We need a driverless picking robot for our small-goods aisles: a machine on wheels with two arms. It drives to a shelf, draws a case forward with one hand and takes an item with the other. It's for the two upper levels, where our pickers work all day with their arms over their shoulders. Our own automation team will build five a year, only for this site. Our fitters look after them, so a worn joint has to be a job we can do here.

The goods stand 1.4 to 1.9 m above the floor, up to 200 mm in from the shelf's front. They weigh up to 1 kg and are up to 300 mm long; items are up to 75 mm across the grip. The hands must be able to work 500 mm apart in height, and each has to see what it takes. Spare hands sit on an ISO 9409-1-31.5-4-M5 flange, so keep that. Aisles are 1.5 m wide with shelves on both sides, and it must serve both without driving out to turn round. The floor is dry concrete with dips up to 5 mm. I want 0.7 m/s, four hours on a charge from our 48 V chargers, and no more than 600 kg, because of the mezzanine. The aisles are fenced and the gate can send a radio stop, but it must still stop short of anyone on foot. Work to ISO 3691-4.

Aim for 150,000 euros each in parts and outside work. We have machining, welding, assembly and electrical benches here. Around us are the usual moulders, foundries, sheet-metal shops, printers, extruders, gear cutters, platers, painters, spring makers and board assemblers.

**Design reasoning**

**What the aisle and the shelf ask**

With the robot in mid-aisle, each shelf front is 750 mm from its centre. The hand goes 200 mm further in, at any height from 1.4 to 1.9 m, and then draws a case back. Each hand carries 1 kg. The longest goods put their weight 150 mm beyond a hand that holds them by one end. Braking and drive are sized for about 540 kg.

**Facing both shelves**

The cart could turn itself round. It measures 978 × 1,078 mm over its bumpers, so its corners sweep a radius of 728 mm. That leaves 22 mm to the shelves and no room for a protective field. So the cart runs along the aisle with 211 mm free on each side, and a turntable faces the arms to the shelf. With the arms folded the upper part sweeps about 690 mm. The table turns 170° each way, and the arms' first joints make up the last 10° to the opposite shelf.

**Two lifts**

An arm works best here with its upper arm nearly upright and its forearm level. J2, the shoulder's tilt axis, then lies 400 mm below the hand and 400 mm from the shelf. By its joint limits the hand can draw back 400 mm. On one shared lift, a hand working 500 mm lower would hang 100 mm below J2 and draw back only about 150 mm before J3 reached its end. So each arm gets its own lift of 650 mm stroke. Hand height is deck 370 + table 282 to 932 + J2 320 + upper arm 400: 1,372 to 2,022 mm.

A one-piece spindle with 650 mm of stroke won't fit under a table that starts at 282 mm. Scissors fold that low, but they are poor to drive from their ends. At the bottom their links lean 6°, and an estimated 510 N of table, arm, goods and half the scissors would need 5 × 510 / tan 6° = 24 kN. A zip chain actuator, 260 mm high when shut, therefore pushes the table from the middle. It gives 1.27 N m × 25 × 2π × 0.8 / 0.143 m = 1.1 kN at every height.

Five tiers of scissors on all four sides only keep the table level. Their square shrinks from 437 to 396 mm as it rises, so one corner is fixed and three run on guides. The links are 32 × 6 mm stainless, 345 mm between pivots, with lined bushes. I estimate up to 9 mm of sway at full height; the monitor's shield stands 15 mm behind the tables.

**Arms that our fitters can open**

Complete bought arms would save much design work, but would leave joint repairs with their makers. I build the arms round catalogue servo motors, brakes, belts and strain wave reducers, and buy only their controllers complete.

A motor in line with J2 would reach nearly 200 mm from the arm's middle (68 + 10 + 19.5 + 100). Set beside the joint and driving by belt, it keeps the shoulder within 104 mm, which leaves more room between the two arms. Each motor sits on a sliding steel plate that tensions its belt.

| Joint | Weight asks, estimated | Rated / peak | Brake holds |
|---|---|---|---|
| J2 | 67 N m | 100 / 178 | 130 |
| J3 | 26 | 38 / 107 | 50 |
| J4 | 4.0 | 6 / 18 | 8 |
| J5 | 4.4 | 8.9 / 11 | 16 |
| J6 | 0.4 | 3.4 / 4.5 | 4.8 |

J1 is vertical, so weight asks no torque of it; it has the same motor and reducer as J2. The reducers' crossed-roller bearings carry the links. At J2, J3 and J5 a second bearing slides on a trunnion with 0.6 mm of end float, so that the reducer alone places the link. J6 is driven through the J5 axis by mitre gears, so its motor must also turn when J5 moves.

**Hands**

The right hand has an 85 mm two-finger gripper, plus a small suction cup. The left has two bellows cups. At 0.6 bar below the room and 34 mm inside the lip they pull 2 × 908 mm² × 0.06 = 109 N. J6 sets one cup above the other, so the pair resists 109 N × 36 mm = 3.9 N m, against 1.5 N m from a 1 kg case 300 mm long. Each hand carries a camera and a depth sensor on a sheet mast.

**Turning and driving**

A 400 W gear motor turns the deck through an 18-tooth pinion and a 110-tooth slewing ring: 46 N m × 110/18 × 0.97 = 270 N m. For an estimated 70 kg m² with both arms out, that reaches 70°/s in about 0.3 s.

Drive wheels fixed rigidly among four castors could lose the floor over a dip. Each rides on a sprung lever instead, with about 7.6 mm of travel up and down at the axle. It bears some 1,080 N, so at a friction of 0.6 it grips with 650 N, and its motor pushes with 46 / 0.1 = 460 N.

**Stopping short of a person**

Bumpers alone fail. Even at full grip (2.4 m/s²) the cart needs 128 mm to stop from 0.785 m/s, and the rubber edge is 28 mm deep. Two safety scanners therefore look out between skirt and deck, and the edges back them up. From 0.8 m/s the cart runs on 600 mm in 0.75 s. It then brakes in 278 mm at 1.15 m/s², my estimate for wheels in a dip. With 250 mm of allowances that makes 1,128 mm, inside a field of 1,200 mm. The side fields end 739 mm from the centre, just short of the shelves, so the cart must keep within 11 mm of the aisle's middle. At the field's corners, 1,689 mm ahead of the centre, 0.4° of yaw alone uses that up.

**Materials for five robots a year**

- **Deck, lift bases and tables:** aluminium plate. The deck weighs about 36 kg; in steel it would be 104 kg.
- **Cart frame:** welded S235. The seats of slewing ring and motor are milled after welding, because they set the gears' centres.
- **Skirt and cabinet:** folded 304 sheet.
- **Arm links:** five A356 sand castings per arm, with draft and machining stock. Ten arms a year pay for patterns but not for dies, and cores give hollow links for the cables.
- **Arm covers:** sintered PA12. The cost aim decides this: five shapes would need five moulds for 80 covers a year.

**Power and cables**

Two 24 V, 100 Ah batteries in series lie low in the cart. An inverter makes the 200 V that the servo drives need, and a converter makes 24 V.

Cables to the deck lie in a loose coil of one and a half turns. An energy chain follows each lift. The arm's harness runs through the hollow J1 and J4 reducers, inside sleeves that keep it off the fast shafts. The hand's lines run outside, in slack spans between clips.

**Building and servicing it**

The frame comes first, then slewing motor, wheels, batteries and skirt. Ring and deck follow, then lifts, cabinet and the bench-built arms. Each arm's inner harness is threaded as the arm is built, and the cables outside it are dressed last. Each arm motor unplugs at three small plugs under a cover, or at J1 behind the connector plate. The J1 motor comes out through a 96 mm window in the table. A battery slides out at the side once its front panel, plugs and one strap are off.

**Against the brief**

- **Five a year:** met; the castings need patterns and core boxes, but no piece needs a permanent mould or die.
- **1.4 to 1.9 m, 200 mm deep:** met, 1,372 to 2,022 mm with the forearm level. From J2, 400 mm off the shelf, forearm 400 + wrist 65 + gripper 150 mm reach 215 mm in. At the opposite shelf one J2 stands 46 mm further off, so its upper arm leans about 4.5° forward.
- **1 kg, 300 mm long:** met at J5, also for a long level hold by one end: that asks about 4.4 + 1 kg × 9.81 × 0.15 m = 5.9 N m of J5. At 50:1 its reducer would bear only 5.5 on average, so it has 100:1, for which catalogues allow about 8.9 in the same size; that halves the joint's speed, to 277°/s. The brake then holds 16 N m, and the reducer bears about 25 for a moment. Held out to the side, the same case asks about 4.0 + 1.5 = 5.5 of J4's 6 N m. That isn't shown to be enough, as the 4.0 is an estimate and a thicker flange adds 0.2: the sum must be redone with the hand's weighed mass, and the J4 motor's current measured with such a case on the first arm. If it fails, J4 needs a higher ratio.
- **75 mm grip:** met, 85 mm.
- **Hands 500 mm apart:** met, 650 mm.
- **Sight at each hand:** met on the approach, for goods ahead of the fingers and the left cups. The small cup points square to that view, so the robot must look first and then turn the hand.
- **Tool flange:** met for the M5 bolt circle, the dowel's place and the 40 mm rim. Missed for hands that centre in the standard's 20 mm recess, which this flange lacks. A recess 6 mm deep would leave only 3 mm of the 9 mm flange, too little for its own screws, so the flange must grow to about 15 mm. That sets the hands 6 mm further out: J4 and J5 then bear about 0.2 N m more each, and with the arm down ahead of its table, the hands' sensors run into the scissors of the lift. It has to be worked out whether the hands can be made 6 mm shorter, or which limits in the controller keep each arm clear of its lift.
- **1.5 m aisle, both sides:** met for room, with 60 mm left as the deck swings; steering to within 11 mm is to be tested.
- **5 mm dips:** met at the drive wheels, which follow 7.6 mm; a castor may hang free. Whether the cart then rocks with its arms out has to be worked out from its centre of mass.
- **0.7 m/s:** met, 0.785 m/s.
- **48 V charging:** met for the voltage. The chargers' plug, and their settings for lithium iron phosphate batteries, are still to be checked.
- **Four hours:** to be tested. 4.8 kWh × 0.8 / 950 W gives 4.0 h, with no reserve, and the 950 W is an estimate. Above 960 W the batteries must be larger.
- **600 kg:** estimated at 500 kg, perhaps 540; to be weighed.
- **Stopping short of people:** for the cart, to be tested by measuring stops. The safety controller has a receiver for the gate's radio stop; its match to the gate's sender is to be checked. Missed for the arms, until the scanners have the field that the next point asks for.
- **ISO 3691-4:** missed for someone lying flat, as the scan plane is 316 mm up; the rest is still to be assessed. The two scanners must move to opposite corners of the cart, with their plane below 200 mm and far enough out to see along its sides; that costs pockets in the skirt and the places of two corner lamps. The fields don't cover the arms' reach either, so fence and gate stop must stay. While the arms work, the scanners must also switch to a field that covers this reach along the aisle; its length has to be worked out from the arms' stopping time, and may ask for scanners of longer range.
- **Repair on site:** met for motors, brakes, reducers and belts. To change a reducer or belt at J1 or J4, the fitters must first draw the harness out of the reducer, because it runs through the belt's loop. At J2 and J3 the reducer's output screws lie behind the trunnion, so the harness must be drawn clear there too.
- **150,000 euros:** not costed. Sand castings, sintered covers and laser-cut links serve it.

J4 and J6 have no mechanical stops, so a control fault could overwind their cables. This stays open: each needs a stop that allows more than a full turn, or a safety-rated limit. The scanner must be a compact 60 × 60 mm unit, still to be confirmed with a supplier, also for the longer range that the arms' field may ask for.

The model below still has the high scanners and the flat flange; I have yet to draw their successors. I won't release any robot to run until the scanners, the arms' field and these stops are settled, nor have skirt or tool flange made until their changes are drawn.

design.py (build123d, millimetres) builds the pieces and their assembly, and ends with product, the parts list, where each made piece names the folder of its shop programs. Part 1 of 6:

FILE: design.py
"""Dual-arm mobile picking robot: driverless cart, turntable, cabinet, two scissor lifts, two six-axis arms and their hands."""

import functools
import math
from bisect import bisect
from collections import defaultdict, namedtuple
from contextlib import contextmanager
from itertools import accumulate

from build123d import *


def sin(degrees):
    return math.sin(math.radians(degrees))


def cos(degrees):
    return math.cos(math.radians(degrees))


def polar(radius, degrees):
    return radius * cos(degrees), radius * sin(degrees)


def circle_of(count, diameter, first=0, centre=(0, 0)):
    """Points of a bolt circle."""
    return [(centre[0] + x, centre[1] + y) for x, y in (polar(diameter / 2, first + k * 360 / count) for k in range(count))]


def corners_of(across, along, centre=(0, 0)):
    """Points of a rectangular hole pattern."""
    return [(centre[0] + i * across / 2, centre[1] + j * along / 2) for i in (-1, 1) for j in (-1, 1)]


# ======================================================================== sizes

PITCH = {2.5: 0.45, 3: 0.5, 4: 0.7, 5: 0.8, 6: 1, 8: 1.25, 10: 1.5, 12: 1.75}
CLEAR = {2.5: 2.9, 3: 3.4, 4: 4.5, 5: 5.5, 6: 6.6, 8: 9, 10: 11}
CLINCH = {3: (4.2, 6.3, 1.5), 4: (5.4, 7.9, 2)}  # hole, and diameter and height of the body
DOWEL_LENGTH = {3: 8, 4: 10, 5: 12, 6: 16, 8: 20}  # half of it stands out
DOWEL_FIT, DOWEL_SLIP = ({d: round(d + by, 2) for d in DOWEL_LENGTH} for by in (-0.02, 0.02))  # reamed holes
DOWEL_SLOT = 2  # the second dowel of a pair lies in a slot that is this much longer than wide
EDGE_BREAK = 0.3  # round deck and tables, on both faces
KEYS = {8: (3, 5.4), 14: (5, 9.3), 20: (3, 11.4), 22: (6, 13.8), 30: (4, 16.8)}  # by shaft: width, and reach of the hub's keyway; DIN 6885 with keys h9, smaller on hollow shafts
SCREW_NAMES = {"ISO4762": "Cap screw", "ISO7380": "Button screw", "ISO7045": "Pan screw", "ISO4026": "Set screw"}
SCREW_HEADS = {  # head diameter, height, crown diameter, key
    "ISO4762": {3: (5.5, 3, 5, 2.5), 4: (7, 4, 6.3, 3), 5: (8.5, 5, 7.7, 4), 6: (10, 6, 9, 5), 8: (13, 8, 11.6, 6), 10: (16, 10, 14.2, 8)},
    "ISO7380": {3: (5.7, 1.65, 2.6, 2), 4: (7.6, 2.2, 3.4, 2.5), 5: (9.5, 2.75, 4, 3), 6: (10.5, 3.3, 4.8, 4)},
    "ISO7045": {3: (5.6, 2.4, 3.2, 2.8), 4: (8, 3.1, 4.9, 4)},
    "ISO4026": {3: (3, 0, 3, 1.5), 4: (4, 0, 4, 2), 5: (5, 0, 5, 2.5)},
}
ALUMINIUM, HARD_ALUMINIUM, CAST_ALUMINIUM, SHEET_ALUMINIUM = "aluminium 6061-T6", "aluminium 7075-T6", "aluminium A356", "aluminium 5052-H32"
STAINLESS, STEEL, SHAFT_STEEL = "stainless steel 304", "mild steel S235", "steel C45"
SHEET, THICK_SHEET = 2, 3  # of brackets
WHITE, BRUSHED, DARK, BLACK = "#e9ebee paint", "stainless steel", "dark grey paint", "black paint"

DECK_ANGLE = 14
SIDES = {"right": -1, "left": 1}
LIFT_HEIGHT = {"right": 315, "left": 395}  # top of the table over the deck

# Deck; its frame has x to the robot's left and y to its back
DECK_TOP, DECK_THICK = 370, 15
DECK_WIDTH, DECK_FRONT, DECK_BACK, DECK_CABLE_HOLE = 944, -495, 442, 70

# Cart
CART_X, CART_Y, CART_CHAMFER, CART_TOP = 455, 505, 36, 305  # half sizes over the skirt
SKIRT, SKIRT_BOTTOM, SKIRT_FLANGE, SKIRT_SEAM, SKIRT_SCREW_HEIGHT = 2, 72, 30, 290, 100
FLOOR_BOTTOM, FLOOR_THICK = 40, 5
BEAM_WIDTH, BEAM_HEIGHT, BEAM_WALL, CROSS_BEAM_X = 40, 80, 4, 200
FLOOR_TOP = FLOOR_BOTTOM + FLOOR_THICK
BEAM_TOP = FLOOR_TOP + BEAM_HEIGHT
END_BEAM_X, SIDE_BEAM_Y = CART_X - SKIRT - BEAM_WIDTH / 2, CART_Y - SKIRT - BEAM_WIDTH / 2
END_BEAM_HALF, SIDE_BEAM_HALF, CROSS_BEAM_HALF = 458, 408, SIDE_BEAM_Y - BEAM_WIDTH / 2
FRONT_PANEL_SCREWS, END_PANEL_SCREWS, CORNER_PANEL_SCREWS = (25, 210, 395), (-260, 0, 260), (315, 440)
SEAM_SCREW, SEAM_SCREW_HEIGHT, SEAM_STRIP_THICK = 12, 265, 4  # a screw on each side of the seams at the ends
BUMPER_HEIGHT, BUMPER_BOTTOM, BUMPER_DEPTH, RAIL_THICK, RAIL_SCREW_HEIGHT = 40, 28, 28, 8, 58
BUMPER_SCREWS, BUMPER_LEAD = (-380, 0, 380), 28  # a bumper's lead passes through its rail this far from the end
RAIL_HALF = (CART_X - SKIRT + RAIL_THICK, CART_Y - SKIRT - 0.5)  # side and end
WHEEL_D, WHEEL_WIDTH, WHEEL_Y, WHEEL_PLATE_Y, WHEEL_PLATE_THICK = 200, 50, 410, 350, 10
WHEEL_MOTOR_HOLES, WHEEL_HUB_HOLES, WHEEL_MOTOR_PILOT = circle_of(4, 120, 45), circle_of(8, 50), 90
LEVER_Y, LEVER_PIVOT, LEVER_SWING = WHEEL_PLATE_Y + WHEEL_PLATE_THICK / 2, (-150, -20), 2.9  # each wheel rides on a lever; its pivot from the axle
LEVER_PIN, LEVER_TUBE, LEVER_BUSH_FLANGE, LUG_GAP, LUG_THICK = 16, (20, 30, 65.5), 2, 70, 10
SPRING_X, SPRING_SEAT_BOTTOM, SPRING_SEAT_THICK, LEVER_TAIL = 140, 61.5, 8, 100
SPRING_WIRE, SPRING_D, SPRING_COILS, SPRING_FREE, SPRING_FITTED = 5.5, 42, 13, 150, 116  # 14.7 N/mm: the wheel bears 1,080 N, and 400 more or less at its stops
SPRING_TOP, SPRING_SPACER = SPRING_SEAT_BOTTOM + SPRING_SEAT_THICK + SPRING_FITTED, 40
SPRING_WASHER, SPRING_BOLT = 4, 200  # the bolt comes up through the floor, and stands 16.5 over the washer while the spring is free
CASTOR_PLATE_THICK = 10
CASTOR_X, CASTOR_Y, CASTOR_D, CASTOR_TRAIL, CASTOR_HOLES = 316, 365, 100, 32, corners_of(80, 60)
BATTERY_SIZE, BATTERY_TERMINALS = (182, 560, 155), [(-62, 125), (62, 125)]  # the terminals are on its front
POLE_D, POLE_LENGTH, POLE_BOOT = 20, 14, (36, 19)  # a terminal's shroud; reach and height of its plug's cable boot
POLE_TURNS = (-45, 0, 180, 225)  # the way that each plug's cable leaves
TRAY_BOTTOM, TRAY_WIDTH, TRAY_LIP, STRAP_SCREWS = BEAM_TOP + CASTOR_PLATE_THICK, 189, 20, [(-15, 315), (15, 315)]
RING_PLATE, RING_PLATE_THICK, RING_BOTTOM, RING_PILOT, RING_RECESS = 440, 12, 307, 244, 2
RING_PLATE_BOTTOM = RING_BOTTOM + RING_RECESS - RING_PLATE_THICK
RING_INNER_HOLES, RING_OUTER_HOLES, RING_DOWELS = circle_of(8, 205, 22.5), circle_of(8, 285, 22.5), circle_of(2, 285)
STOP_RADIUS, DOG_BEARING, STOP_SIZE, STOP_SCREWS, BUFFER_HEIGHT = 276, 45, (40, 15, 36), [(-11, 0), (11, 0)], 23  # the dog meets a buffer just past 170 degrees
COIL_RADIUS, COIL_TURNS, BUNDLE_D, BUNDLE_CLAMP_ON_DECK = 85, 1.5, 36, (0, 190)  # the cables to the deck lie in a loose coil between two clamps
RING_MODULE, RING_TEETH, PINION_TEETH, RING_BACKLASH = 3, 110, 18, 0.1
PINION_BEARING = 48
PINION_AT = polar(RING_MODULE * (RING_TEETH + PINION_TEETH) / 2, PINION_BEARING)
GUARD_SCREWS = [(53, -24), (53, 24)]
GEAR_MOTOR_HOLES, GEAR_MOTOR_PILOT, GEAR_MOTOR_SHAFT = circle_of(4, 100, 45), 80, 22
SCANNER_BOTTOM, SCANNER_X, SCANNER_HOLES, STAND_SCREWS = 246, 440, [(-12, -20), (-12, 20)], [(2, -42), (2, 42)]
SCANNER_HEIGHT, SCANNER_WINDOW = 86, (60, 80)  # the window lies between the skirt's rim and the deck, so that the two scanners see all round; in the deck's shadow
LAMP_HEIGHT, LAMP_SCREWS = 205, [(0, -25), (0, 25)]

# An energy chain hangs in a U behind each lift, from the cabinet to the table; 20 links of 40 serve the whole stroke
CHAIN_X, CHAIN_Y, CHAIN_TOP, CHAIN_RADIUS, CHAIN_LENGTH = 405, 6, 450, 100, 20 * 40  # its fixed end
CHAIN_OUTSIDE, CHAIN_INSIDE, CHAIN_END, CHAIN_END_SCREWS = (35, 73), (25, 57), 40, [(-16, 20), (16, 20)]
CHAIN_SHEET, HANGER_SCREWS, CHAIN_ARM_SCREWS = 4, [(6, 10), (6, 30)], [(6, -92), (6, -75)]
TABLE_CLIP_X, TABLE_CLIP_Y = 68, (195, 0)  # the console's lines are clipped under the table

# Cabinet and what stands on it, in the deck's frame
CABINET_SHEET, CABINET_HALF, CABINET_FRONT, CABINET_BACK, CABINET_HEIGHT = 2, 470, 84, 438, 640
WING_FRONT, WING_HEIGHT, CAP_LAP, CABINET_FLANGE = -52, 560, 22, 28
SHELF_HEIGHTS, SHELF_LIP, SHELF_SCREWS, SHELF_SCREW_DROP = (139, 349), 26, (130, 410), 52  # the lower one: 39 MPa, and 0.8 of sag
RISER_Y = 390  # the cables go up the back of the cabinet here
SHELF_CABLE_HOLES = {1: [((0, RISER_Y), 64)], 2: [((0, RISER_Y), 64), ((-188, 404), 36), ((268, 404), 36)]}  # place and diameter
CABINET_FOOT_SCREWS, CAP_SCREWS = (130, 260, 380), (130, 410)
DOOR_SCREWS = [(s * (CABINET_HALF - 17), z) for s in (-1, 1) for z in (40, 280, 520)]
CABINET_GROMMETS = [((0, 50), 64), *(((s * CHAIN_X, 528), 50) for s in (-1, 1))]
FAN_AT, STOP_AT, KEY_AT, CHARGE_AT = (-250, 430), (330, 500), (200, 520), (400, 60)
EARTH_ON_DECK, EARTH_ON_WALLS = (70, 125), (70, 22)
TOWER_X, TOWER_Y, TOWER_WIDTH, TOWER_DEPTH, TOWER_HEIGHT = 27, -42, 215, 56, 1000  # it stands 15 behind the tables, which sway
CAP_GROMMET, AERIAL_AT, AERIAL_STUD = (TOWER_X, 130), (-452, 422), 16
TOWER_FOOT_SCREWS, MONITOR_HEIGHT, MONITOR_HOLES = [(-85, 36), (85, 36)], 860, corners_of(100, 100)
MONITOR_BACK, MONITOR_SIZE = 44, (190, 250, 35)
MONITOR_BRACKET_SCREWS, STAY_EAR_SCREW, STAY_SCREWS = [(24, -45), (24, 45)], (31, -16), [(-70, 144), (70, 144)]
RACK_AT, RACK_SIZE, RACK_TIERS, RACK_POSTS = (235, 290), (450, 200), (28, 34), corners_of(410, 150)
AXES = ("turntable", "far wheel", "near wheel", "right lift", "left lift")  # in the order of their amplifiers
ARMS, SCANNERS = ("right arm", "left arm"), ("scanner 1", "scanner 2")
WHEEL_SPEEDS = {f"{axis} speed": axis for axis in AXES[1:3]}  # inputs of the safety controller, each with its amplifier
BUMPERS, LAMPS = (tuple(f"{kind} {k}" for k in (1, 2, 3, 4)) for kind in ("bumper", "lamp"))
SOCKET_ROW = 20
Unit = namedtuple("Unit", "sold_as size sockets grams finish shelf at")  # sockets: in rows from the top; shelf: 0 is the deck
EQUIPMENT = {
    "Contactor": Unit("two-pole main contactor 48 V 200 A with 48 V coil, in a box with timed precharge relay, its resistor of 1 ohm 50 W, and fuses of 2, 16 and 40 A", (180, 110, 90),
                      [("battery minus", "battery plus", "minus", "plus", "converter", "charger", "key")], 1400, "black plastic", 0, [(140, 215)]),
    "Inverter": Unit("sine inverter 48 V DC to 200 V AC, 6.5 kW, 13 kW for 5 s, with fan, overload trip and earth leakage trip", (400, 270, 100),
                     [("earth", "200 V", "plus", "minus")], 12000, "aluminium", 0, [(-238, 250)]),
    "Converter": Unit("DC converter 48 V to 24 V, 15 A, fused", (190, 115, 50), [("48 V", "24 V")], 1100, "aluminium", 0, [(338, 215)]),
    "Arm controller": Unit("six-axis robot controller 200 V 1.7 kVA, with servo amplifiers, braking resistor, brake outputs, brake release input, two-channel stop input and Ethernet", (380, 290, 180),
                           [("200 V", "stop", "network", "J1 to J3", "J4 to J6", "brake release")], 11000, "#d8d8d4 paint", 1, [(-228, 252), (228, 252)]),
    "Braking resistor": Unit("aluminium-housed braking resistor 100 ohm 150 W, with thermal cut-out", (165, 50, 30), [("amplifier",)], 450, "aluminium", 2, [(-290, 135), (-110, 135)]),
    "Servo amplifier": Unit("servo amplifier 200 V 400 W, 9 A peak, with EtherCAT, two-channel safe torque off, encoder pass-through, 24 V input for logic and brake output, and brake chopper with 20 W resistor and socket for a larger one", (40, 150, 165),
                            [("bus out", "bus in"), ("24 V", "stop"), ("200 V", "resistor"), ("motor", "speed")], 1000, DARK, 2, [(-435 + 50 * k, 270) for k in range(len(AXES))]),
    "Fuse block": Unit("touch-proof fuse block 200 V 40 A, with two branches of 10 A and five of 6 A", (110, 80, 70), [AXES, (*ARMS, "200 V")], 450, "#c9ccd1 plastic", 2, [(-140, 290)]),
    "24 V block": Unit("fused terminal block 24 V 20 A, with eleven branches of 1 to 6 A", (50, 110, 130),
                       [AXES[:4], ("fan", AXES[4], "computer", "vacuum"), (*SCANNERS, "safety", "24 V")], 300, "#c9ccd1 plastic", 2, [(-55, 275)]),
    "Safety controller": Unit("two-channel safety controller 24 V, PL d, with radio stop receiver, inputs for stop button, four safety edges, two OSSD pairs and charging pilot, safe speed monitor for two axes, field selection outputs, and seven delayed pairs of stop outputs", (90, 110, 100),
                              [(*AXES, "aerial"), (*WHEEL_SPEEDS, *ARMS, "stop button", "computer", "pilot"), ("24 V", *BUMPERS, *SCANNERS)], 450, "#e8c31a plastic", 2, [(22, 250)]),
    "Computer": Unit("fanless industrial computer 24 V 65 W, with EtherCAT master, four Ethernet ports, USB, RS-485, 24 V inputs and outputs, and radio", (220, 200, 80),
                     [("bus", "24 V", "safety", "aerial", "monitor", "lift sensor", "right hand", "left hand", "vacuum"), (*ARMS, *SCANNERS, *LAMPS)], 3000, DARK, 2, [(185, 240)]),
    "Vacuum unit": Unit("diaphragm vacuum pump 24 V 60 W, with filter, two valves, two vacuum switches and their gauge ports", (150, 220, 150),
                        [("right cup", "right gauge", "left cup", "left gauge"), ("24 V", "signals")], 3800, "aluminium", 2, [(380, 235)]),
}

# Sloped console ahead of each arm; x runs forward from its back
CONSOLE_OFFSET, CONSOLE_REAR, CONSOLE_WIDTH, CONSOLE_FOOT = 60, -56, 120, 4
CONSOLE_OUTLINE = [(0, 0), (0, 126), (58, 126), (126, 52), (126, 0)]
CONSOLE_HOLES, CONSOLE_CABLE_HOLE = [(25, -35), (65, 35)], (63, 0)

# Lifts: a push chain carries the table, and five tiers of scissors on all four sides keep it level; one corner is fixed, the others slide
LIFT_X, LIFT_Y = 242, -277  # middle of each lift on the deck
LIFT_SIDE, LIFT_BASE_THICK = 436, 10
TABLE_WIDTH, TABLE_DEPTH, TABLE_THICK = 465, 440, 12
TIERS, LIFT_LOW, LIFT_STROKE = 5, 282, 650
LINK_PITCH, LINK_WIDTH, LINK_THICK, LINK_GAP = 345, 32, 6, 0.5
PIVOT_D, PIVOT_THREAD, PIVOT_BUSH_D, BUSH_LEAD_IN, PIVOT_INSET = 10, 11, 12, 0.3, 47
REBATE = 2 * (LINK_THICK + LINK_GAP)
CORNER_POST, CORNER_LEG, CORNER_WALL = 27, 62, 28
SLIDE_BLOCK, CARRIAGE_INSET, CARRIAGE_HOLES, GUIDE_HEIGHT = 84, 58, 26, 24  # size 15 low-profile guides
CARRIAGE_THREAD, BLOCK_COUNTERBORE = 6, 2  # depths: the screws enter a carriage by 5
RAIL_LENGTH, RAIL_HOLES, RAIL_SHIFT = 140, 120, 22
COLUMN_SECTIONS, COLUMN_FOOT, COLUMN_FLANGE, COLUMN_MOTOR_Y = ((44, 34), (38, 28), (32, 22), (26, 16)), 12, 10, 85  # push chain in the middle
COLUMN_FOOT_HOLES, COLUMN_HEAD_HOLES = corners_of(240, 84), corners_of(64, 24)
HATCH_WINDOW, HATCH_SIZE, HATCH_SCREWS = 96, (104, 120), corners_of(60, 108)  # in the table under the J1 motor
COLUMN_SHUT = LIFT_LOW - LIFT_BASE_THICK - TABLE_THICK
LIFT_BASE_HOLES = [(u, v) for u in (-90, -10, 70) for v in (-206, 206)] + [(u, v) for u in (-206, 206) for v in (-90, -10)]
LIFT_STACK = LIFT_BASE_THICK + 2 * GUIDE_HEIGHT + LINK_WIDTH + TABLE_THICK  # all of the height but the tiers

# Arms
ARM_POSE = {"right": (0, 51, -1, 0, -80, 0), "left": (0, 51, -1, 0, -86, 0)}
ARM_RANGES = ((-170, 170), (-160, 65), (-51, 225), (-200, 200), (-135, 135), (-360, 360))  # with a hand on, the controller keeps J5 within 100
ARM_ON_TABLE = 27  # J1 behind the middle of the table
SHOULDER_HEIGHT, SHOULDER_OFFSET, UPPER_ARM, FOREARM, WRIST_TO_FLANGE = 320, 100, 400, 400, 65
DRAFT, CAST_WALL, HEAVY_WALL, CAST_STOCK, FORK_GAP, COVER_WALL = 1.2, 5, 9, 3, 1.5, 2.5

Reducer = namedtuple("Reducer", "size ratio flange thick body length output pilot bolts output_bolts dowel bore shaft stub grams")  # bolts: count, circle, thread; dowel: size, and circle on the output
REDUCERS = {
    "Large reducer": Reducer(25, 80, 107, 10, 86, 36, 70, 68, (8, 96, 5), (8, 40, 8), (5, 58), 21, 30, 19.5, 1450),
    "Elbow reducer": Reducer(20, 100, 93, 8, 72, 32, 58, 56, (6, 82, 5), (8, 32, 6), (5, 46), 0, 8, 19, 930),
    "Roll reducer": Reducer(14, 50, 73, 7, 56, 32, 44, 44, (6, 65, 4), (6, 32, 4), (4, 32), 14, 20, 16.5, 560),
    "Bend reducer": Reducer(11, 100, 50, 5, 37, 18, 28, 22, (4, 43.5, 3), (4, 18, 3), (3, 16), 0, 8, 16, 160),
    "Flange reducer": Reducer(11, 30, 50, 5, 37, 18, 28, 22, (4, 43.5, 3), (4, 18, 3), (3, 16), 0, 8, 29, 165),
}
SLEEVES = {"J1 sleeve": (19.6, 17.2), "J4 sleeve": (13, 10.8)}  # outside and bore
SLEEVE_FLANGE, SLEEVE_RIM = 2, 4  # thickness, and how far it reaches past the reducer's bore
LARGE, ELBOW, ROLL, BEND, TWIST = REDUCERS.values()
Frame = namedtuple("Frame", "size side pilot shaft screws thread plate brake brake_d brake_ear brake_holes clamps pulley")  # a motor with its plate and brake
FRAME_60 = Frame("Large", 60, 50, 14, circle_of(4, 70, 45), 5, 5, 12, 56, 3.5, circle_of(2, 62, 22.5), circle_of(4, 79)[1:], "Large motor pulley")
FRAME_40 = Frame("Small", 40, 30, 8, circle_of(2, 46, 45), 4, 3, 9, 32, 3.5, circle_of(2, 39, 135), circle_of(2, 55, 90), "Small pulley")
FRAME_J3 = FRAME_40._replace(size="Elbow", plate=4, brake=14, brake_d=48, brake_ear=4.5, brake_holes=circle_of(2, 55, 135), clamps=circle_of(2, 62, 90))
BRAKE_GAP, CLAMP_WASHER = 0.5, 1.6
SUNK_HEAD, COUNTERSINK = 8.96, 9.4  # the J3 motor's screws lie under its brake
MOTORS = {"400 W motor": (FRAME_60, 100, 1300), "150 W motor": (FRAME_J3, 95, 650), "50 W motor": (FRAME_40, 55, 340)}  # frame, length, grams
BRAKES = {"400 W motor": ("Large brake", 1.3, 7, 170), "150 W motor": ("Small brake", 0.5, 7, 140), "50 W motor": ("Wrist brake", 0.16, 4, 38)}  # N m, W, grams; none is stronger than its reducer
# Each motor unit unplugs at three slim plugs. The harness is threaded from the base outward with its plugs on, one lead after another and the largest plug first.
Plug = namedtuple("Plug", "poles rating d place")  # place: in the bunch of three
PLUGS = {"Power plug": Plug(4, "250 V 4 A", 6, (3.9, 0.9)), "Encoder plug": Plug(7, "30 V 1 A", 7.2, (-3.3, 0.8)), "Brake plug": Plug(2, "30 V 1 A", 4.5, (0.8, -4.6))}
PLUG_LENGTH, CLIP_SPACER = 24, 9
Pulley = namedtuple("Pulley", "teeth pitch bore width set_screw")  # round-tooth profiles 5M and 3M
PULLEYS = {
    "Large motor pulley": Pulley(24, 5, 14, 12, (4, 8)),
    "Large reducer pulley": Pulley(30, 5, 30, 12, (4, 6)),
    "Small pulley": Pulley(32, 3, 8, 8.5, (3, 8)),
    "Small hollow pulley": Pulley(32, 3, 20, 8.5, (3, 4)),
}
BELT_PROFILE = {5: (1.14, 3.3, 2.2, 9), 3: (0.76, 1.9, 1.2, 6)}  # pitch circle less outside diameter, groove width, groove depth, belt width
PULLEY_FLANGE, SHAFT_FLAT = 1, 0.5
J2_BRAKE_LEAD, J3_BRAKE_LEAD = (38.5, 0), (-34, 0)  # holes in the cheeks, from their motors
BELT_SPAN = (90, 117.5, 138, 57, 96, 156)  # motor to reducer, J1 to J6

BASE_TOP, BASE_RADIUS, BASE_HALF, BASE_REAR, BASE_BOX_TOP, BASE_SEAT_REAR = 155, 68, 70, -144, 171, -58
FOOT_HALF, FOOT_REAR, FOOT_THICK, FOOT_DOWEL_DEPTH = 77, -92, 12, 9
FOOT_HOLES, FOOT_DOWELS, KEY_HOLE = [(x, y) for x in (-76, 62) for y in (-62, 62)], [(0, -68), (0, 68)], 7.5  # a long key reaches the rear bolts from the top
STOPPER_AT, STOPPER_SEAT, STOP_LUG = (-78, 0), BASE_BOX_TOP - 1.5, (86, 12)  # reach and width of the shoulder's lug, which meets the stopper just past 170 degrees
# To master an arm, a pin goes through cheek and link at J2, J3 and J5. J1 is set at its stopper, J4 and J6 with a level.
ZERO_PINS = {2: (5, 50), 3: (5, 45), 5: (3, 26)}  # size, and how far along the link it lies
CONNECTOR_PLATE, CONNECTOR_HEIGHT, CONNECTOR_SCREWS = (118, 100, 3), 68, corners_of(106, 86)
SOCKETS, BASE_SIDE_SCREWS = [(-31, 20), (31, 20)], [(-113, 89), (-113, 67), (-123, 30)]
INDEX_PLATE = [(-52, 134), (18, 134), (18, 150), (3, 150), (1.5, 173), (-1.5, 173), (-3, 150), (-52, 150)]  # on the base's right side
INDEX_SCREWS = [(-45, 142), (-31, 142)]
BOARD_SIZE, BOARD_HOLES, BOARD_SPACER = (50, 34, 1.6), [(-21, 0), (21, 0)], 3.5
SUPPLY_PLUG, LAMP_PLUG, CELL_PLUG, OUTPUT_PLUGS, PLUG_TOP = (-11, 12.5), (13, 12.5), (-13, 11), [(x, -11.5) for x in (-11, 0, 11)], 9
BACKUP_PLUGS = [(x, -11.5) for x in (20, -20, -12, -4, 4, 12)]  # J1 to J6

BARREL_RADIUS, BARREL_HALF, SHOULDER_HALF, SHOULDER_WIDTH = 62, 57, 68, 204  # the shoulder's origin is on J2
MOTOR_BEARING, LOBE_RADIUS, HOUSING_RADIUS = 219, 53, 48  # the J2 motor lies this way from J2
J2_MOTOR = polar(BELT_SPAN[1], MOTOR_BEARING)
J1_OUTPUT = BASE_TOP + LARGE.length - SHOULDER_HEIGHT
PEDESTAL_D, PEDESTAL_BOTTOM = 116, -144
SHOULDER_COVER_SCREWS = [(63, -47), (63, 47)]  # along the line from J2 to its motor
CENTRE_COVER_ARC, CENTRE_COVER_BEARING, CENTRE_COVER_HALF, CENTRE_COVER_SCREWS = (64, 152), 104, 43, 37
J2_BUFFER_ARC, J2_BUFFER_HALF, J2_BUFFER_THICK = (46, 63.5), 30, 4  # on the motor housing, between the cheeks; the upper arm meets it just past 65 degrees
J2_BUFFER_RIB = (-80, -58)  # span along x of the rib inside the housing that bears it
TRUNNION_D, TRUNNION_REACH, TRUNNION_SCREWS = 60, 11, circle_of(4, 70, 45)
SIDE_BEARING = (55, 72, 9)
SIDE_BEARING_SEAT, WRIST_BEARING_SEAT = 71.98, 36.98  # press fits
CROSS_SHAFT_SEAT, CROSS_BEARING_SEAT = 8.006, 16.01  # k5 and H7: the turning inner rings are pressed on, and the outer rings slide to their shoulders
SIDE_JOURNAL, WRIST_JOURNAL, END_FLOAT = 54.97, 24.98, 0.6  # g7: the reducer alone places a link along its axis, and the idle side's inner ring slides

UPPER_ARM_ROWS = [(0, -55, 55, -58, 58, 5), (45, -54, 54, -52, 52, 4.2), (100, -47, 47, -46, 46, 3.2), (155, -43, 43, -43, 43, 2.8),
                  (200, -48, 48, -44, 44, 3), (245, -57, 57, -47, 47, 3.8), (280, -58, 58, -48, 48, 4)]
HUB_FACE_END = 70
FORK_START, FORK_ROOT, FORK_RADIUS, FORK_HALF, FORK_WIDTH = 218, 295, 52, 61, 184
FORK_SLOPE, FORK_SLOPE_FROM = (29, 34), {-1: 18.5, 1: 26}  # run and rise; the front slope starts nearer the middle, to make room for its buffer
J3_BUFFER_ALONG = 17  # up each slope; the neck meets a buffer just past each end of its range
J3_MOTOR = UPPER_ARM - BELT_SPAN[2]
FORK_COVER_SCREWS = [(x, z) for x in (244, 345) for z in (-39, 39)]
ELBOW_HALF, ELBOW_REAR, ELBOW_FRONT = 50, -48, 62
ELBOW_ROWS = [(-54, -88, 50, -50, 50, 6), (0, -88, 52, -50, 50, 6), (40, -88, 51, -50, 50, 6), (68, -76, 49, -50, 50, 6)]  # x, z, z, y, y
HEAD_ROWS = [(-78, -77, 44, -45, 45, 4.6), (-53, -87, 49.5, -49.5, 49.5, 5.8), (ELBOW_REAR, -88, 50, -50, 50, 6)]
HEAD_SCREWS = corners_of(81, 70, (0, -14))
HEAD_BOSS, HEAD_WELL, HEAD_WELL_MOUTH = 11, 6.8, -59  # behind this x each screw's well is open to the side
LAMP_AT = (-26, 0)
NECK_START, NECK_END, NECK_PILOT, NECK_SCREWS = 63, 200, 48, corners_of(30, 52)
NECK_OUTLINE = ((94, 70), (73, 140), (88, 194))  # diameter and place of root, waist and end
FOREARM_HALF, FOREARM_WIDTH, FOREARM_DEPTH, PRONG_RADIUS, PRONG_ROOT = 32, 114, 44, 35, 339
J5_MOTOR, J6_MOTOR = FOREARM - BELT_SPAN[4], FOREARM - BELT_SPAN[5]
FOREARM_COVER_SCREWS = [(x, s * z) for x, z in ((214, 32), (360, 25)) for s in (-1, 1)]
WRIST_HALF, WRIST_RADIUS, WRIST_NOSE, WRIST_TRUNNION_D, WRIST_TRUNNION_SCREWS = 25, 29, 38, 28, circle_of(4, 37, 45)
MITRE_TEETH, MITRE_BACK, MITRE_SET_SCREW, WRIST_SEAL = 20, 18, 14.5, 1.5  # module 1
LEAD_SLOT, HARNESS_WINDOW = 16, ((211, 229), 18)  # each wrist motor's window is longer by the first, for its leads; span and half height of that for the harness
FOREARM_CLIP, FOREARM_STOCK = (312, 8), 0.7  # x and y of the threads for a clip on its top
TOOL_FLANGE_D, TOOL_SCREWS, TOOL_DOWEL = 40, circle_of(4, 31.5), polar(15.75, 45)  # bolt circle and dowel of ISO 9409-1-31.5-4-M5
# Rated and peak torque, and speed: 1.27, 0.48 and 0.16 N m at the motors, less a quarter or a fifth for belt, gear and seals, times 100, 100, 100,
# 50, 100 and 30, and no more than the reducers bear. With hand and 1 kg, weight asks 67, 26, 4.0, 4.4 and 0.4 N m of J2 to J6;
# their brakes hold 130, 50, 8, 16 and 4.8.
# A case 300 long that is held by one end asks 1.5 more of J4 or J5.
ARM_DRIVES = ((100, 178, 275), (100, 178, 275), (38, 107, 289), (6, 18, 555), (8.9, 11, 277), (3.4, 4.5, 720))

# Hands; their frame has its origin on the tool flange, x along the tool and z up
ADAPTER_THICK, ADAPTER_BACK = 10, -3
GRIPPER_HOLES, GRIPPER_STROKE = circle_of(4, 63, 45), 85
KNUCKLE_AT, FINGER_LINK_AT, FINGER_LINK, FINGER_OPEN = (80, 12), (74, 33), 57, 44  # pivots of a finger's parallelogram; degrees from straight when open
MAST_SCREWS = [(-14, 48), (14, 48)]
SENSOR_DECK = 82
HOOD_SPAN, HOOD_SIDES, HOOD_HEIGHT, HOOD_SHEET = (42, 150), (-48, 86), 40, 1.5
HOOD_SCREWS = [(x, y) for x in (55, 137) for y in (-60, 98)]
CUP_BRACKET_SCREWS = [(-12, -46), (12, -46)]
SMALL_CUP_AT, CUP_BRACKET_DROP, SMALL_CUP_PORT = (42, -26), 58, 9  # it points down from the hand, square to the fingers
STEM_LENGTH, HEAD_LENGTH, CUP_SPACING = 62, 70, 38

# ======================================================================== list of pieces

pieces, makers = {}, {}
ADD, CUT = Mode.ADD, Mode.SUBTRACT
UP, DOWN = (0, 0, 1), (0, 0, -1)


def made(name, material, finish, **more):
    """Lists the function below as the piece of that name."""
    def listed(function):
        pieces[name] = {"folder": name.lower().replace(" ", "_"), "material": material, "finish": finish, **more}
        makers[name] = functools.cache(function)
        return makers[name]
    return listed


def bought(name, sold_as, finish, grams=None, *sizes, **more):
    """Lists the function below, called with these sizes, as a bought piece."""
    def listed(function):
        pieces[name] = {"bought": sold_as, "finish": finish, **({"grams": grams} if grams else {}), **more}
        makers[name] = functools.cache(lambda: function(*sizes))
        return function
    return listed


def threads(m, plane, points, depth, male=False, pitch=None):
    """The threads of a bought piece: from these points of the plane, depth into it."""
    return [{"male": male, "d": m, "pitch": pitch or PITCH[m], "from": plane.from_local_coords((*p, 0)), "to": plane.from_local_coords((*p, -depth))} for p in points]


# ======================================================================== features

def top(z):
    """Faces of a piece, looking outward; on each, points keep two of the piece's own coordinates (the second turned round on under, back and left)."""
    return Plane((0, 0, z), (1, 0, 0), UP)


def under(z):
    return Plane((0, 0, z), (1, 0, 0), DOWN)


def front(y):
    return Plane((0, y, 0), (1, 0, 0), (0, -1, 0))


def back(y):
    return Plane((0, y, 0), (1, 0, 0), (0, 1, 0))


def right(x):
    return Plane((x, 0, 0), (0, 1, 0), (1, 0, 0))


def left(x):
    return Plane((x, 0, 0), (0, 1, 0), (-1, 0, 0))


def flipped(points):
    """The same points, seen from the other face."""
    return [(u, -v) for u, v in points]


def block(xs, ys, zs, mode=ADD, corner=0):
    """A box between two x, two y and two z, with its upright corners rounded."""
    with BuildSketch(top(min(zs))) as plan:
        with Locations((sum(xs) / 2, sum(ys) / 2)):
            size = abs(xs[1] - xs[0]), abs(ys[1] - ys[0])
            RectangleRounded(*size, corner) if corner else Rectangle(*size)
    extrude(plan.sketch, abs(zs[1] - zs[0]), mode=mode)


def prism(plane, outline, height, mode=ADD, corner=0):
    """An outline on the plane, raised by height."""
    with BuildSketch(plane) as plan:
        Polygon(*outline, align=None)
        if corner:
            fillet(plan.vertices(), corner)
    extrude(plan.sketch, height, dir=plane.z_dir, mode=mode)


def boss(plane, points, d, height, mode=ADD):
    """Round bosses that stand on the plane; a negative height goes into it."""
    with BuildSketch(plane) as plan:
        with Locations(*points):
            Circle(d / 2)
    extrude(plan.sketch, height, mode=mode)


def drill(plane, points, d, depth):
    boss(plane, points, d, -depth, CUT)


def tap(plane, points, m, depth, through=False):
    """Tapped holes at their major diameter; a blind one is drilled three pitches deeper."""
    drill(plane, points, m, depth)
    if not through:
        drill(plane, points, round(m - PITCH[m], 1), depth + 3 * PITCH[m])


def turned(profile, plane=Plane.XY, mode=ADD):
    """A body of revolution about the plane's normal, from (diameter, height) points."""
    with BuildSketch(plane * Plane.XZ.location) as section:
        Polygon(*[(d / 2, z) for d, z in profile], align=None)
    revolve(section.sketch, Axis(plane.origin, plane.z_dir), mode=mode)


def seat(plane, point, d, depth, chamfer=0.5):
    """A bore with a lead-in."""
    turned([(0, 0), (d + 2 * chamfer, 0), (d, -chamfer), (d, -depth), (0, -depth)], plane.shift_origin(plane.from_local_coords(point)), CUT)


def slot_ends(pair):
    """The slot for the second of two dowels points at the first."""
    first, second = (Vector(*p) for p in pair)
    return [second + (second - first).normalized() * (s * DOWEL_SLOT / 2) for s in (-1, 1)]


def dowel_seats(plane, pair, d, depth):
    """A round hole places the piece, and a slot only clocks it."""
    drill(plane, pair[:1], DOWEL_SLIP[d], depth)
    with BuildSketch(plane) as slot:
        SlotCenterPoint(pair[1], slot_ends(pair)[1], DOWEL_SLIP[d])
    extrude(slot.sketch, -depth, mode=CUT)


def keyway(bore, zs):
    """In a hub; like every key, it lies toward +x."""
    width, reach = KEYS[bore]
    block((0, reach), (-width / 2, width / 2), zs, CUT)


def key(shaft, zs):
    """The key that a bought shaft comes with."""
    width, reach = KEYS[shaft]
    block((shaft / 2 - 1, reach - 0.2), (0.02 - width / 2, width / 2 - 0.02), zs)


def outline_of(points, corner=0):
    with BuildSketch() as outline:
        Polygon(*points, align=None)
        if corner:
            fillet(outline.vertices(), corner)
    return outline.sketch


def drawn(outline, half, mode=ADD):
    """An outline in x and z, drawn out to both sides with its draft; it is the outline at the parting."""
    extrude(Plane.XZ * outline, half, both=True, taper=DRAFT, mode=mode)


def across(outline, ys, mode=ADD):
    """An outline in x and z, between two y."""
    extrude(front(max(ys)) * outline, abs(ys[1] - ys[0]), dir=(0, -1, 0), mode=mode)


def square(side, centre=(0, 0), corner=6):
    return outline_of([(centre[0] + i * side / 2, centre[1] + j * side / 2) for i, j in ((-1, -1), (1, -1), (1, 1), (-1, 1))], corner)


def shifted(points, by):
    return [(u + by[0], v + by[1]) for u, v in points]


def rotated(points, angle):
    return [(u * cos(angle) - v * sin(angle), u * sin(angle) + v * cos(angle)) for u, v in points]


def involute(teeth, module, radius, backlash):
    """Half a tooth's thickness at that radius, in degrees."""
    def roll(r):
        angle = math.acos(min(teeth * module / 2 * cos(20) / r, 1))
        return math.tan(angle) - angle
    pitch = teeth * module / 2
    return math.degrees((math.pi * module - 2 * backlash) / 4 / pitch + roll(pitch) - roll(radius))


def spur_outline(teeth, module, backlash):
    """Involute teeth at 20 degrees; the first one points along x."""
    pitch = teeth * module / 2
    root, tip = pitch - 1.25 * module, pitch + module
    start = max(root, pitch * cos(20))
    flank = [(r, involute(teeth, module, r, backlash)) for r in (start, start + 0.4 * (tip - start), tip)]
    edges = []
    for middle in (k * 360 / teeth for k in range(teeth)):
        rising, falling = ([polar(r, middle + s * half) for r, half in flank] for s in (-1, 1))
        feet = (middle + flank[0][1], middle + 360 / teeth - flank[0][1])
        valley = [falling[0], *([polar(root, a) for a in feet] if start > root else []), polar(start, feet[1])]
        edges += [Edge.make_three_point_arc(*rising), Edge.make_line(rising[2], falling[2]), Edge.make_three_point_arc(*falling[::-1])]
        edges += [Edge.make_line(a, b) for a, b in zip(valley, valley[1:])]
    return Face(Wire(edges))


def folded(plane, line, thick, length):
    """Sheet bent along a line, which is its outside when the line turns left; the inner radius is one thickness."""
    points = [Vector(*p) for p in line]
    normals = [(b - a).normalized().rotate(Axis.Z, 90) for a, b in zip(points, points[1:])]
    shifts = [normals[0], *((a + b) / (1 + a.dot(b)) for a, b in zip(normals, normals[1:])), normals[-1]]
    inner = [p + thick * s for p, s in zip(points, shifts)]
    with BuildSketch() as section:
        Polygon(*[(p.X, p.Y) for p in points + inner[::-1]], align=None)
        for k, (a, b) in enumerate(zip(normals, normals[1:]), 1):
            for corner, radius in zip((points[k], inner[k]), (2 * thick, thick) if a.cross(b).Z > 0 else (thick, 2 * thick)):
                fillet(section.vertices().sort_by_distance(corner)[0], radius)
    extrude(plane * section.sketch, length, dir=plane.z_dir)


def make_ring(bore, outside, width):
    with BuildPart() as ring:
        turned([(bore, 0), (outside, 0), (outside, width), (bore, width)])
    return ring.part


# ======================================================================== standard parts

def make_screw(standard, m, length):
    head, height, crown, drive = SCREW_HEADS[standard][m]
    with BuildPart() as screw:
        shank = [(0, -length), (m - PITCH[m], -length), (m, PITCH[m] / 2 - length), (m, 0)]
        turned(shank + ([(head, 0), (head, height - (head - crown) * 0.35), (crown, height), (0, height)] if height else [(0, 0)]))
        if standard == "ISO7045":
            block((-drive / 2, drive / 2), (-0.4, 0.4), (height / 2, height), CUT)
            block((-0.4, 0.4), (-drive / 2, drive / 2), (height / 2, height), CUT)
        else:
            prism(top(height), circle_of(6, drive / cos(30)), -0.4 * m, CUT)
    return screw.part


def standard_screw(standard, m, length):
    name = f"{SCREW_NAMES[standard]} M{m}x{length}"
    if name not in pieces:
        finish = "blackened steel" if standard in ("ISO4762", "ISO4026") else "stainless steel"  # cap screws are class 12.9; all screws go in with thread locker
        bought(name, f"{standard} M{m}x{length}", finish, None, standard, m, length)(make_screw)
    return name


def make_race(bore, outside, width, track, balls, mode):
    with BuildPart() as ring:
        add(make_ring(bore, outside, width))
        if balls:
            with Locations((0, 0, width / 2)):
                Torus(track / 2, balls / 2 + 0.05 * (mode is CUT), mode=mode)
    return ring.part


def ball_bearing(name, sold_as, bore, outside, width, grams, balls=0):
    """Lists the two rings of a bearing."""
    race = bore + (0.5 if balls else 0.32) * (outside - bore)
    bought(f"{name} inner ring", sold_as, "steel", grams * 0.3, bore, race, width, race, balls, ADD)(make_race)
    bought(f"{name} outer ring", sold_as, "steel", grams * 0.7, race + 0.1, outside, width, race, balls, CUT)(make_race)


def make_nut(m, flats, height):
    with BuildPart() as nut:
        prism(top(0), circle_of(6, flats / cos(30)), height)
        drill(top(height), [(0, 0)], m, height)
    return nut.part


def make_clinch_nut(m):
    shank, body, height = CLINCH[m]
    with BuildPart() as nut:
        turned([(m, -0.9), (shank, -0.9), (shank, 0), (body, 0), (body, height), (m, height)])
    return nut.part


for name, standard, m, flats, height in (("Thin nut M8", "ISO4035", 8, 13, 4), ("Nut M4", "ISO4032", 4, 7, 3.2), ("Nut M5", "ISO4032", 5, 8, 4.7), ("Nut M10", "ISO4032", 10, 16, 8.4), ("Nut M12", "ISO4032", 12, 18, 10.8)):
    bought(name, f"{standard} M{m}", "stainless steel", None, m, flats, height)(make_nut)
for m in CLINCH:
    bought(f"Clinch nut M{m}", f"CLINCH M{m}", "stainless steel", None, m, material="stainless steel 420")(make_clinch_nut)  # the hardened type, for stainless sheet
bought("Washer M12", "ISO7089 M12", "zinc steel", None, 13, 24, 2.5)(make_ring)
bought("Clamp washer", "thick steel washer 4.3 x 9 x 1.6", "zinc steel", None, 4.3, 9, CLAMP_WASHER)(make_ring)


def make_dowel(d):
    length, nose = DOWEL_LENGTH[d], d / 10
    with BuildPart() as dowel:
        turned([(0, 0), (d - 2 * nose, 0), (d, nose), (d, length - nose), (d - 2 * nose, length), (0, length)])
    return dowel.part


def make_shoulder_screw(m, thread, d, shoulder, head, height, drive):
    with BuildPart() as screw:
        turned([(0, -thread), (m - 1, -thread), (m, 0.5 - thread), (m, 0), (d - 0.04, 0), (d - 0.04, shoulder), (head, shoulder), (head, shoulder + height - 0.5), (head - 1, shoulder + height), (0, shoulder + height)])
        prism(top(shoulder + height), circle_of(6, drive / cos(30)), -0.75 * drive, CUT)
    return screw.part


def make_loop_clip(d, m):
    """Its screw is at the origin; the cables run along x."""
    y, z = clip_eye(d, m)
    with BuildPart() as clip:
        block((-m - 2, m + 2), (-m - 1, y), (0, CLIP_TAB), corner=1)
        boss(right(-m - 2), [(y, z)], d + 4, 2 * m + 4)
        drill(right(m + 2), [(y, z)], d, 2 * m + 4)
        drill(top(CLIP_TAB), [(0, 0)], CLEAR[m], CLIP_TAB)
    return clip.part


def clip_eye(d, m):
    return d / 2 + m + 3, d / 2 + 2.2


CLIP_TAB, CLIPS = 1.5, {"Bundle clamp": (BUNDLE_D, 6), "Loop clip": (14, 4), "Harness clip": (10, 4)}  # bundle and screw
for d, length in DOWEL_LENGTH.items():
    bought(f"Dowel {d}x{length}", f"ISO2338 {d}x{length}", "steel", None, d)(make_dowel)
for name, (d, m) in CLIPS.items():
    bought(name, f"rubber-lined loop clip for {d} mm, DIN 3016, M{m}", "black rubber", round(0.8 * d), d, m)(make_loop_clip)

@bought("Weld nut M5", "two-tab spot weld nut M5, 28 x 11", "stainless steel", material=STAINLESS, threads=threads(5, top(4), [(0, 0)], 4))
def make_weld_nut():
    with BuildPart() as nut:
        block((-14, 14), (-5.5, 5.5), (0, 1.2), corner=2)
        boss(top(0), [(0, 0)], 8, 4)
        drill(top(4), [(0, 0)], 5, 4)
    return nut.part


# ======================================================================== sculpted bodies

def loft_section(x, y0, y1, z0, z1, n, mid, slope, side):
    """The outline across X at x: y0 to y1 wide at height mid, z0 to z1 high. n: 2 an ellipse, 3 full, 6 nearly square; (above, below) if they differ. Both halves lean in from mid by slope, the draft."""
    y, half, edges = (y0 + y1) / 2, (y1 - y0) / 2, []
    for high, power in zip((z1 - mid, z0 - mid), n if isinstance(n, tuple) else (n, n)):
        if abs(high) < 1e-6:
            edges.append(Edge.make_line((x, y1, mid), (x, y0, mid)))
            continue
        lean = min(slope * abs(high), 0.6 * half)
        turns = [k * math.pi / 400 for k in range(401)]
        rise = [abs(math.sin(t)) ** (2 / power) if 0 < k < 400 else 0 for k, t in enumerate(turns)]
        fine = [Vector(x, y + (half - lean * r) * math.copysign(abs(math.cos(t)) ** (2 / power), math.cos(t)), mid + high * r) for t, r in zip(turns, rise)]
        run = [0, *accumulate((b - a).length for a, b in zip(fine, fine[1:]))]
        spots = [(bisect(run, s := run[-1] * k / 12) - 1, s) for k in range(1, 12)]
        points = [fine[0], *(fine[i] + (fine[i + 1] - fine[i]) * ((s - run[i]) / (run[i + 1] - run[i])) for i, s in spots), fine[-1]]
        ways = [Vector(0, -lean, way * high).normalized() * (run[-1] / 12) for way in (1, -1)]
        edges.append(Edge.make_spline(points, ways, parameters=list(range(13)), scale=False))
    return Wire([edges[side < 0], Edge.make_line((x, y0, mid), (x, y1, mid))] if side else edges)


def rounded(s, depth, how):
    """Rows that close the end s over depth: a "dome", a barrel about "y" or "z" (which narrows at its tip, for draft), or "flat" with an edge of that radius."""
    x, y0, y1, z0, z1, n, mid = s
    y, out = (y0 + y1) / 2, []
    for f in (0.12, 0.2, 0.3, 0.4, 0.5, 0.6, 0.7, 0.8, 0.87, 0.93, 0.97, 0.99, 1):
        fy, fz = {"dome": (f, f), "y": (1, f), "z": (f, 1 - (1 - f) ** 4 * 1.3), "flat": (1, 1)}[how]
        edge = abs(depth) * (1 - f) * (how == "flat")
        out.append((x + depth * (1 - math.sqrt(1 - f * f)), y + (y0 - y) * fy + edge, y + (y1 - y) * fy - edge, mid + (z0 - mid) * fz + edge, mid + (z1 - mid) * fz - edge, n, mid))
    return out


def even(rows):
    """Rows at even steps, on curves that pass through the given ones and never overshoot them: a loft through uneven sections bulges."""
    flat = [(*r[:5], *(r[5] if isinstance(r[5], tuple) else (r[5], r[5])), r[6]) for r in rows]
    steps = [math.hypot(b[0] - a[0], max(abs(v - u) for u, v in zip(a[1:5], b[1:5]))) for a, b in zip(flat, flat[1:])]
    rates = [[(v - u) / h for u, v in zip(a, b)] for a, b, h in zip(flat, flat[1:], steps)]
    slopes = [rates[0], *([2 * p * q / (p + q) if p * q > 0 else 0 for p, q in zip(a, b)] for a, b in zip(rates, rates[1:])), rates[-1]]
    out, count = [], min(max(round(sum(steps) / 15), 20), 40)
    for i in range(count):
        s, k = i * sum(steps) / (count - 1), 0
        while k < len(steps) - 1 and s > steps[k]:
            s, k = s - steps[k], k + 1
        t, h = s / steps[k], steps[k]
        r = [(1 + 2 * t) * (1 - t) ** 2 * a + t * (1 - t) ** 2 * h * p + t * t * (3 - 2 * t) * b + t * t * (t - 1) * h * q for a, b, p, q in zip(flat[k], flat[k + 1], slopes[k], slopes[k + 1])]
        out.append((*r[:5], (r[5], r[6]), r[7]))
    return out


def laid(rows, wall, start, end, past):
    """The rows of a body, or of the room inside it, with their ends."""
    rows = [(*r[:5], r[5] if len(r) > 5 else 2.5, r[6] if len(r) > 6 else (r[3] + r[4]) / 2) for r in rows]
    if wall:
        slope = lambda k, i: (rows[min(k + 1, len(rows) - 1)][i] - rows[max(k - 1, 0)][i]) / (rows[min(k + 1, len(rows) - 1)][0] - rows[max(k - 1, 0)][0])
        rows = [(r[0], *(r[i] + wall * math.hypot(1, slope(k, i)) * (1 if i % 2 else -1) for i in range(1, 5)), *r[5:]) for k, r in enumerate(rows)]
    for way, how in ((1, start), (-1, end)):
        first, rest = (rows[0], rows[1:]) if way > 0 else (rows[-1], rows[-2::-1])
        first = (first[0] + way * (wall if how else -past * bool(wall)), *first[1:])
        rows = ((rounded(first, way * max(how[0] - wall, 1), how[1]) if how else [first]) + rest)[::way]
    return even(rows)


def lofted(rows, wall=0.0, start=None, end=None, side=0, past=1.0, draft=1.5, at=Plane.XY):
    """A smooth solid along X through rows (x, y0, y1, z0, z1, n, mid); n and mid may be left off; mid = z0 (a flat bottom) is for solid bodies with square or dome ends only.
    start, end: (depth, "dome", "y", "z" or "flat") closes that end inside the first or last x, round or with an edge radius, and the next row lies further in than depth; None cuts it square and leaves it open.
    With wall: the room inside, which runs past an open end. side: 1 or -1 gives only what lies above or below mid; a room then reaches 1 past it, so that a half shell is the one less the other. at: where X, Y and Z lie."""
    rows = [(*r[:6], r[6] - side * bool(wall)) for r in laid(rows, wall, start, end, past)]
    near = [(rows[max(k - 1, 0)], rows[min(k + 1, len(rows) - 1)]) for k in range(len(rows))]
    steep = [min(math.hypot(1, max(abs(b[1] - a[1]), abs(b[2] - a[2])) / (b[0] - a[0])), 4) for a, b in near]
    return Solid.make_loft([at * loft_section(*r, math.tan(math.radians(draft)) * s, side) for r, s in zip(rows, steep)])


# ======================================================================== cart

COIL_START = Pos(COIL_RADIUS - clip_eye(*CLIPS["Bundle clamp"])[0], 0) * Rot(0, 0, -90)  # the clamp on the floor; its screw is driven through the ring plate


def ears(unit):
    """Where a cased unit is held: its far ears slide under studs, and those toward the door are screwed down. A narrow one has one of each."""
    width, depth, _ = unit.size
    return [[(x, s * (depth / 2 + 9)) for x in ((0,) if width < 160 else (30 - width / 2, width / 2 - 30))] for s in (-1, 1)]


def plan_of(frame, points):
    return [tuple((frame * Pos(*p)).position)[:2] for p in points]


@made("Floor plate", STEEL, DARK)
def make_floor_plate():
    x, y = CART_X - SKIRT - 1, CART_Y - SKIRT - 1
    with BuildPart() as floor:
        with BuildSketch() as plan:
            Rectangle(2 * x, 2 * y)
            chamfer(plan.vertices(), CART_CHAMFER)
            with Locations((0, -WHEEL_Y + 25), (0, WHEEL_Y - 25)):  # for wheel and lever
                RectangleRounded(WHEEL_D + 14, WHEEL_WIDTH + 64, 6, mode=CUT)
        extrude(amount=FLOOR_THICK)
        face = top(FLOOR_THICK)
        drill(face, corners_of(2 * CASTOR_X, 2 * CASTOR_Y), 178, FLOOR_THICK)
        extrude(square(100, PINION_AT), FLOOR_THICK, mode=CUT)  # the slewing motor goes in from below, and a long key reaches its screws this way
        drill(face, [(SPRING_X, s * LEVER_Y) for s in (-1, 1)], CLEAR[10], FLOOR_THICK)
        tap(face, plan_of(COIL_START, [(0, 0)]), 6, FLOOR_THICK, through=True)
    return floor.part


def box_tube(width, height, length):
    """Hollow section along x, standing on z = 0."""
    with BuildSketch(right(-length / 2)) as section:
        with Locations((0, height / 2)):
            RectangleRounded(width, height, 2 * BEAM_WALL)
            RectangleRounded(width - 2 * BEAM_WALL, height - 2 * BEAM_WALL, BEAM_WALL, mode=CUT)
    extrude(section.sketch, length)


def edge_beam(half, panel_screws):
    """Its face toward -y carries skirt and bumper."""
    with BuildPart() as beam:
        box_tube(BEAM_WIDTH, BEAM_HEIGHT, 2 * half)
        holes = [(x, SKIRT_SCREW_HEIGHT - FLOOR_TOP) for x in panel_screws] + [(x, RAIL_SCREW_HEIGHT - FLOOR_TOP) for x in BUMPER_SCREWS]
        tap(front(-BEAM_WIDTH / 2), holes, 4, BEAM_WALL, through=True)
    return beam.part


@made("Side beam", STEEL, DARK)
def make_side_beam():
    return edge_beam(SIDE_BEAM_HALF, [s * x for x in FRONT_PANEL_SCREWS for s in (-1, 1)])


@made("End beam", STEEL, DARK)
def make_end_beam():
    with BuildPart() as beam:
        add(edge_beam(END_BEAM_HALF, [*END_PANEL_SCREWS, *(s * x for x in CORNER_PANEL_SCREWS for s in (-1, 1))]))
        tap(top(BEAM_HEIGHT), rotated(STAND_SCREWS, -90), 4, BEAM_WALL, through=True)  # scanner stand
    return beam.part


@made("Cross beam", STEEL, DARK)
def make_cross_beam():
    with BuildPart() as beam:
        box_tube(BEAM_WIDTH, BEAM_HEIGHT, 2 * CROSS_BEAM_HALF)
        drill(top(BEAM_HEIGHT), [(-CROSS_BEAM_X, 0), (0, 0), (CROSS_BEAM_X, 0)], 6.6, BEAM_WALL)  # vents for welding
    return beam.part


POST_LENGTH = RING_PLATE_BOTTOM - BEAM_TOP


@made("Post", STEEL, DARK)
def make_post():
    with BuildPart() as post:
        box_tube(BEAM_WIDTH, BEAM_WIDTH, POST_LENGTH)
    return post.part


DOG_AT, STOP_BLOCK_AT = (Rot(0, 0, bearing) * Pos(STOP_RADIUS, 0) for bearing in (DOG_BEARING, DOG_BEARING + 180))


@made("Ring plate", STEEL, DARK)
def make_ring_plate():
    """The seats of ring and motor are cut in one set-up after welding, which fixes the centres of the gears."""
    with BuildPart() as plate:
        block((-RING_PLATE / 2, RING_PLATE / 2), (-RING_PLATE / 2, RING_PLATE / 2), (0, RING_PLATE_THICK), corner=6)
        face = top(RING_PLATE_THICK)
        drill(face, [(0, 0)], 130, RING_PLATE_THICK)
        seat(face, (0, 0), RING_PILOT, RING_RECESS)
        drill(face, [PINION_AT], GEAR_MOTOR_PILOT, RING_PLATE_THICK)
        tap(face, RING_INNER_HOLES + plan_of(STOP_BLOCK_AT, STOP_SCREWS), 8, RING_PLATE_THICK, through=True)
        tap(face, shifted(GEAR_MOTOR_HOLES, PINION_AT), 6, RING_PLATE_THICK, through=True)
        tap(face, shifted(rotated(GUARD_SCREWS, PINION_BEARING), PINION_AT), 5, RING_PLATE_THICK, through=True)
    return plate.part


@made("Stop block", STEEL, "blackened steel")
def make_stop_block():
    """One stands on the ring plate with two buffers, and one hangs under the deck as its dog."""
    length, width, height = STOP_SIZE
    with BuildPart() as stop:
        block((-length / 2, length / 2), (-width / 2, width / 2), (0, height))
        drill(top(height), STOP_SCREWS, CLEAR[8], height)
        tap(front(-width / 2), [(0, BUFFER_HEIGHT)], 6, width, through=True)
    return stop.part


@bought("Buffer", "elastomer profile damper 34 x 30, stroke 14, 48 J, 87 J in an emergency, with M6 screw", "black rubber", 20, material="TPU", threads=threads(6, top(0), [(0, 0)], 6, male=True))
def make_buffer():
    with BuildPart() as buffer:
        turned([(0, -6), (6, -6), (6, 0), (22, 0), (34, 10), (34, 20), (22, 30), (0, 30)])
    return buffer.part


@made("Wheel plate", STEEL, DARK)
def make_wheel_plate():
    """The lever of a drive wheel; its origin is on the axle."""
    x, y = LEVER_PIVOT
    with BuildPart() as plate:
        prism(top(0), [(x - 22, y - 22), (-112, y - 22), (-60, -58), (60, -58), (LEVER_TAIL, -48), (LEVER_TAIL, -15), (58, 58), (-58, 58), (x - 22, y + 22)], WHEEL_PLATE_THICK, corner=6)
        face = top(WHEEL_PLATE_THICK)
        drill(face, [(0, 0)], WHEEL_MOTOR_PILOT + 0.3, WHEEL_PLATE_THICK)
        drill(face, [LEVER_PIVOT], LEVER_TUBE[1] + 0.1, WHEEL_PLATE_THICK)
        tap(face, WHEEL_MOTOR_HOLES, 8, WHEEL_PLATE_THICK, through=True)
    return plate.part


@made("Lever tube", STEEL, DARK)
def make_lever_tube():
    bore, outside, length = LEVER_TUBE
    with BuildPart() as tube:
        turned([(bore + 1, 0), (outside, 0), (outside, length), (bore + 1, length), (bore, length - 0.5), (bore, 0.5)])
    return tube.part


@made("Spring seat", STEEL, DARK)
def make_spring_seat():
    """Forks over the lever's tail. It lands on the floor plate below, and on the spring's guide above."""
    with BuildPart() as plate:
        block((LEVER_TAIL - 28, SPRING_X + 28), (-25, 25), (0, SPRING_SEAT_THICK), corner=4)
        block((0, LEVER_TAIL), (-WHEEL_PLATE_THICK / 2 - 0.05, WHEEL_PLATE_THICK / 2 + 0.05), (0, SPRING_SEAT_THICK), CUT)
        drill(top(SPRING_SEAT_THICK), [(SPRING_X, 0)], 20, SPRING_SEAT_THICK)
    return plate.part


@made("Lever lug", STEEL, DARK)
def make_lever_lug():  # its origin is on the pivot; it stands on the floor plate, against the cross beam
    x, low = BEAM_WIDTH / 2 - CROSS_BEAM_X - LEVER_PIVOT[0], FLOOR_TOP - WHEEL_D / 2 - LEVER_PIVOT[1]
    with BuildPart() as lug:
        prism(top(0), [(x, low), (24, low), (24, 12), (12, 24), (x, 24)], LUG_THICK)
        drill(top(LUG_THICK), [(0, 0)], LEVER_PIN, LUG_THICK)
    return lug.part
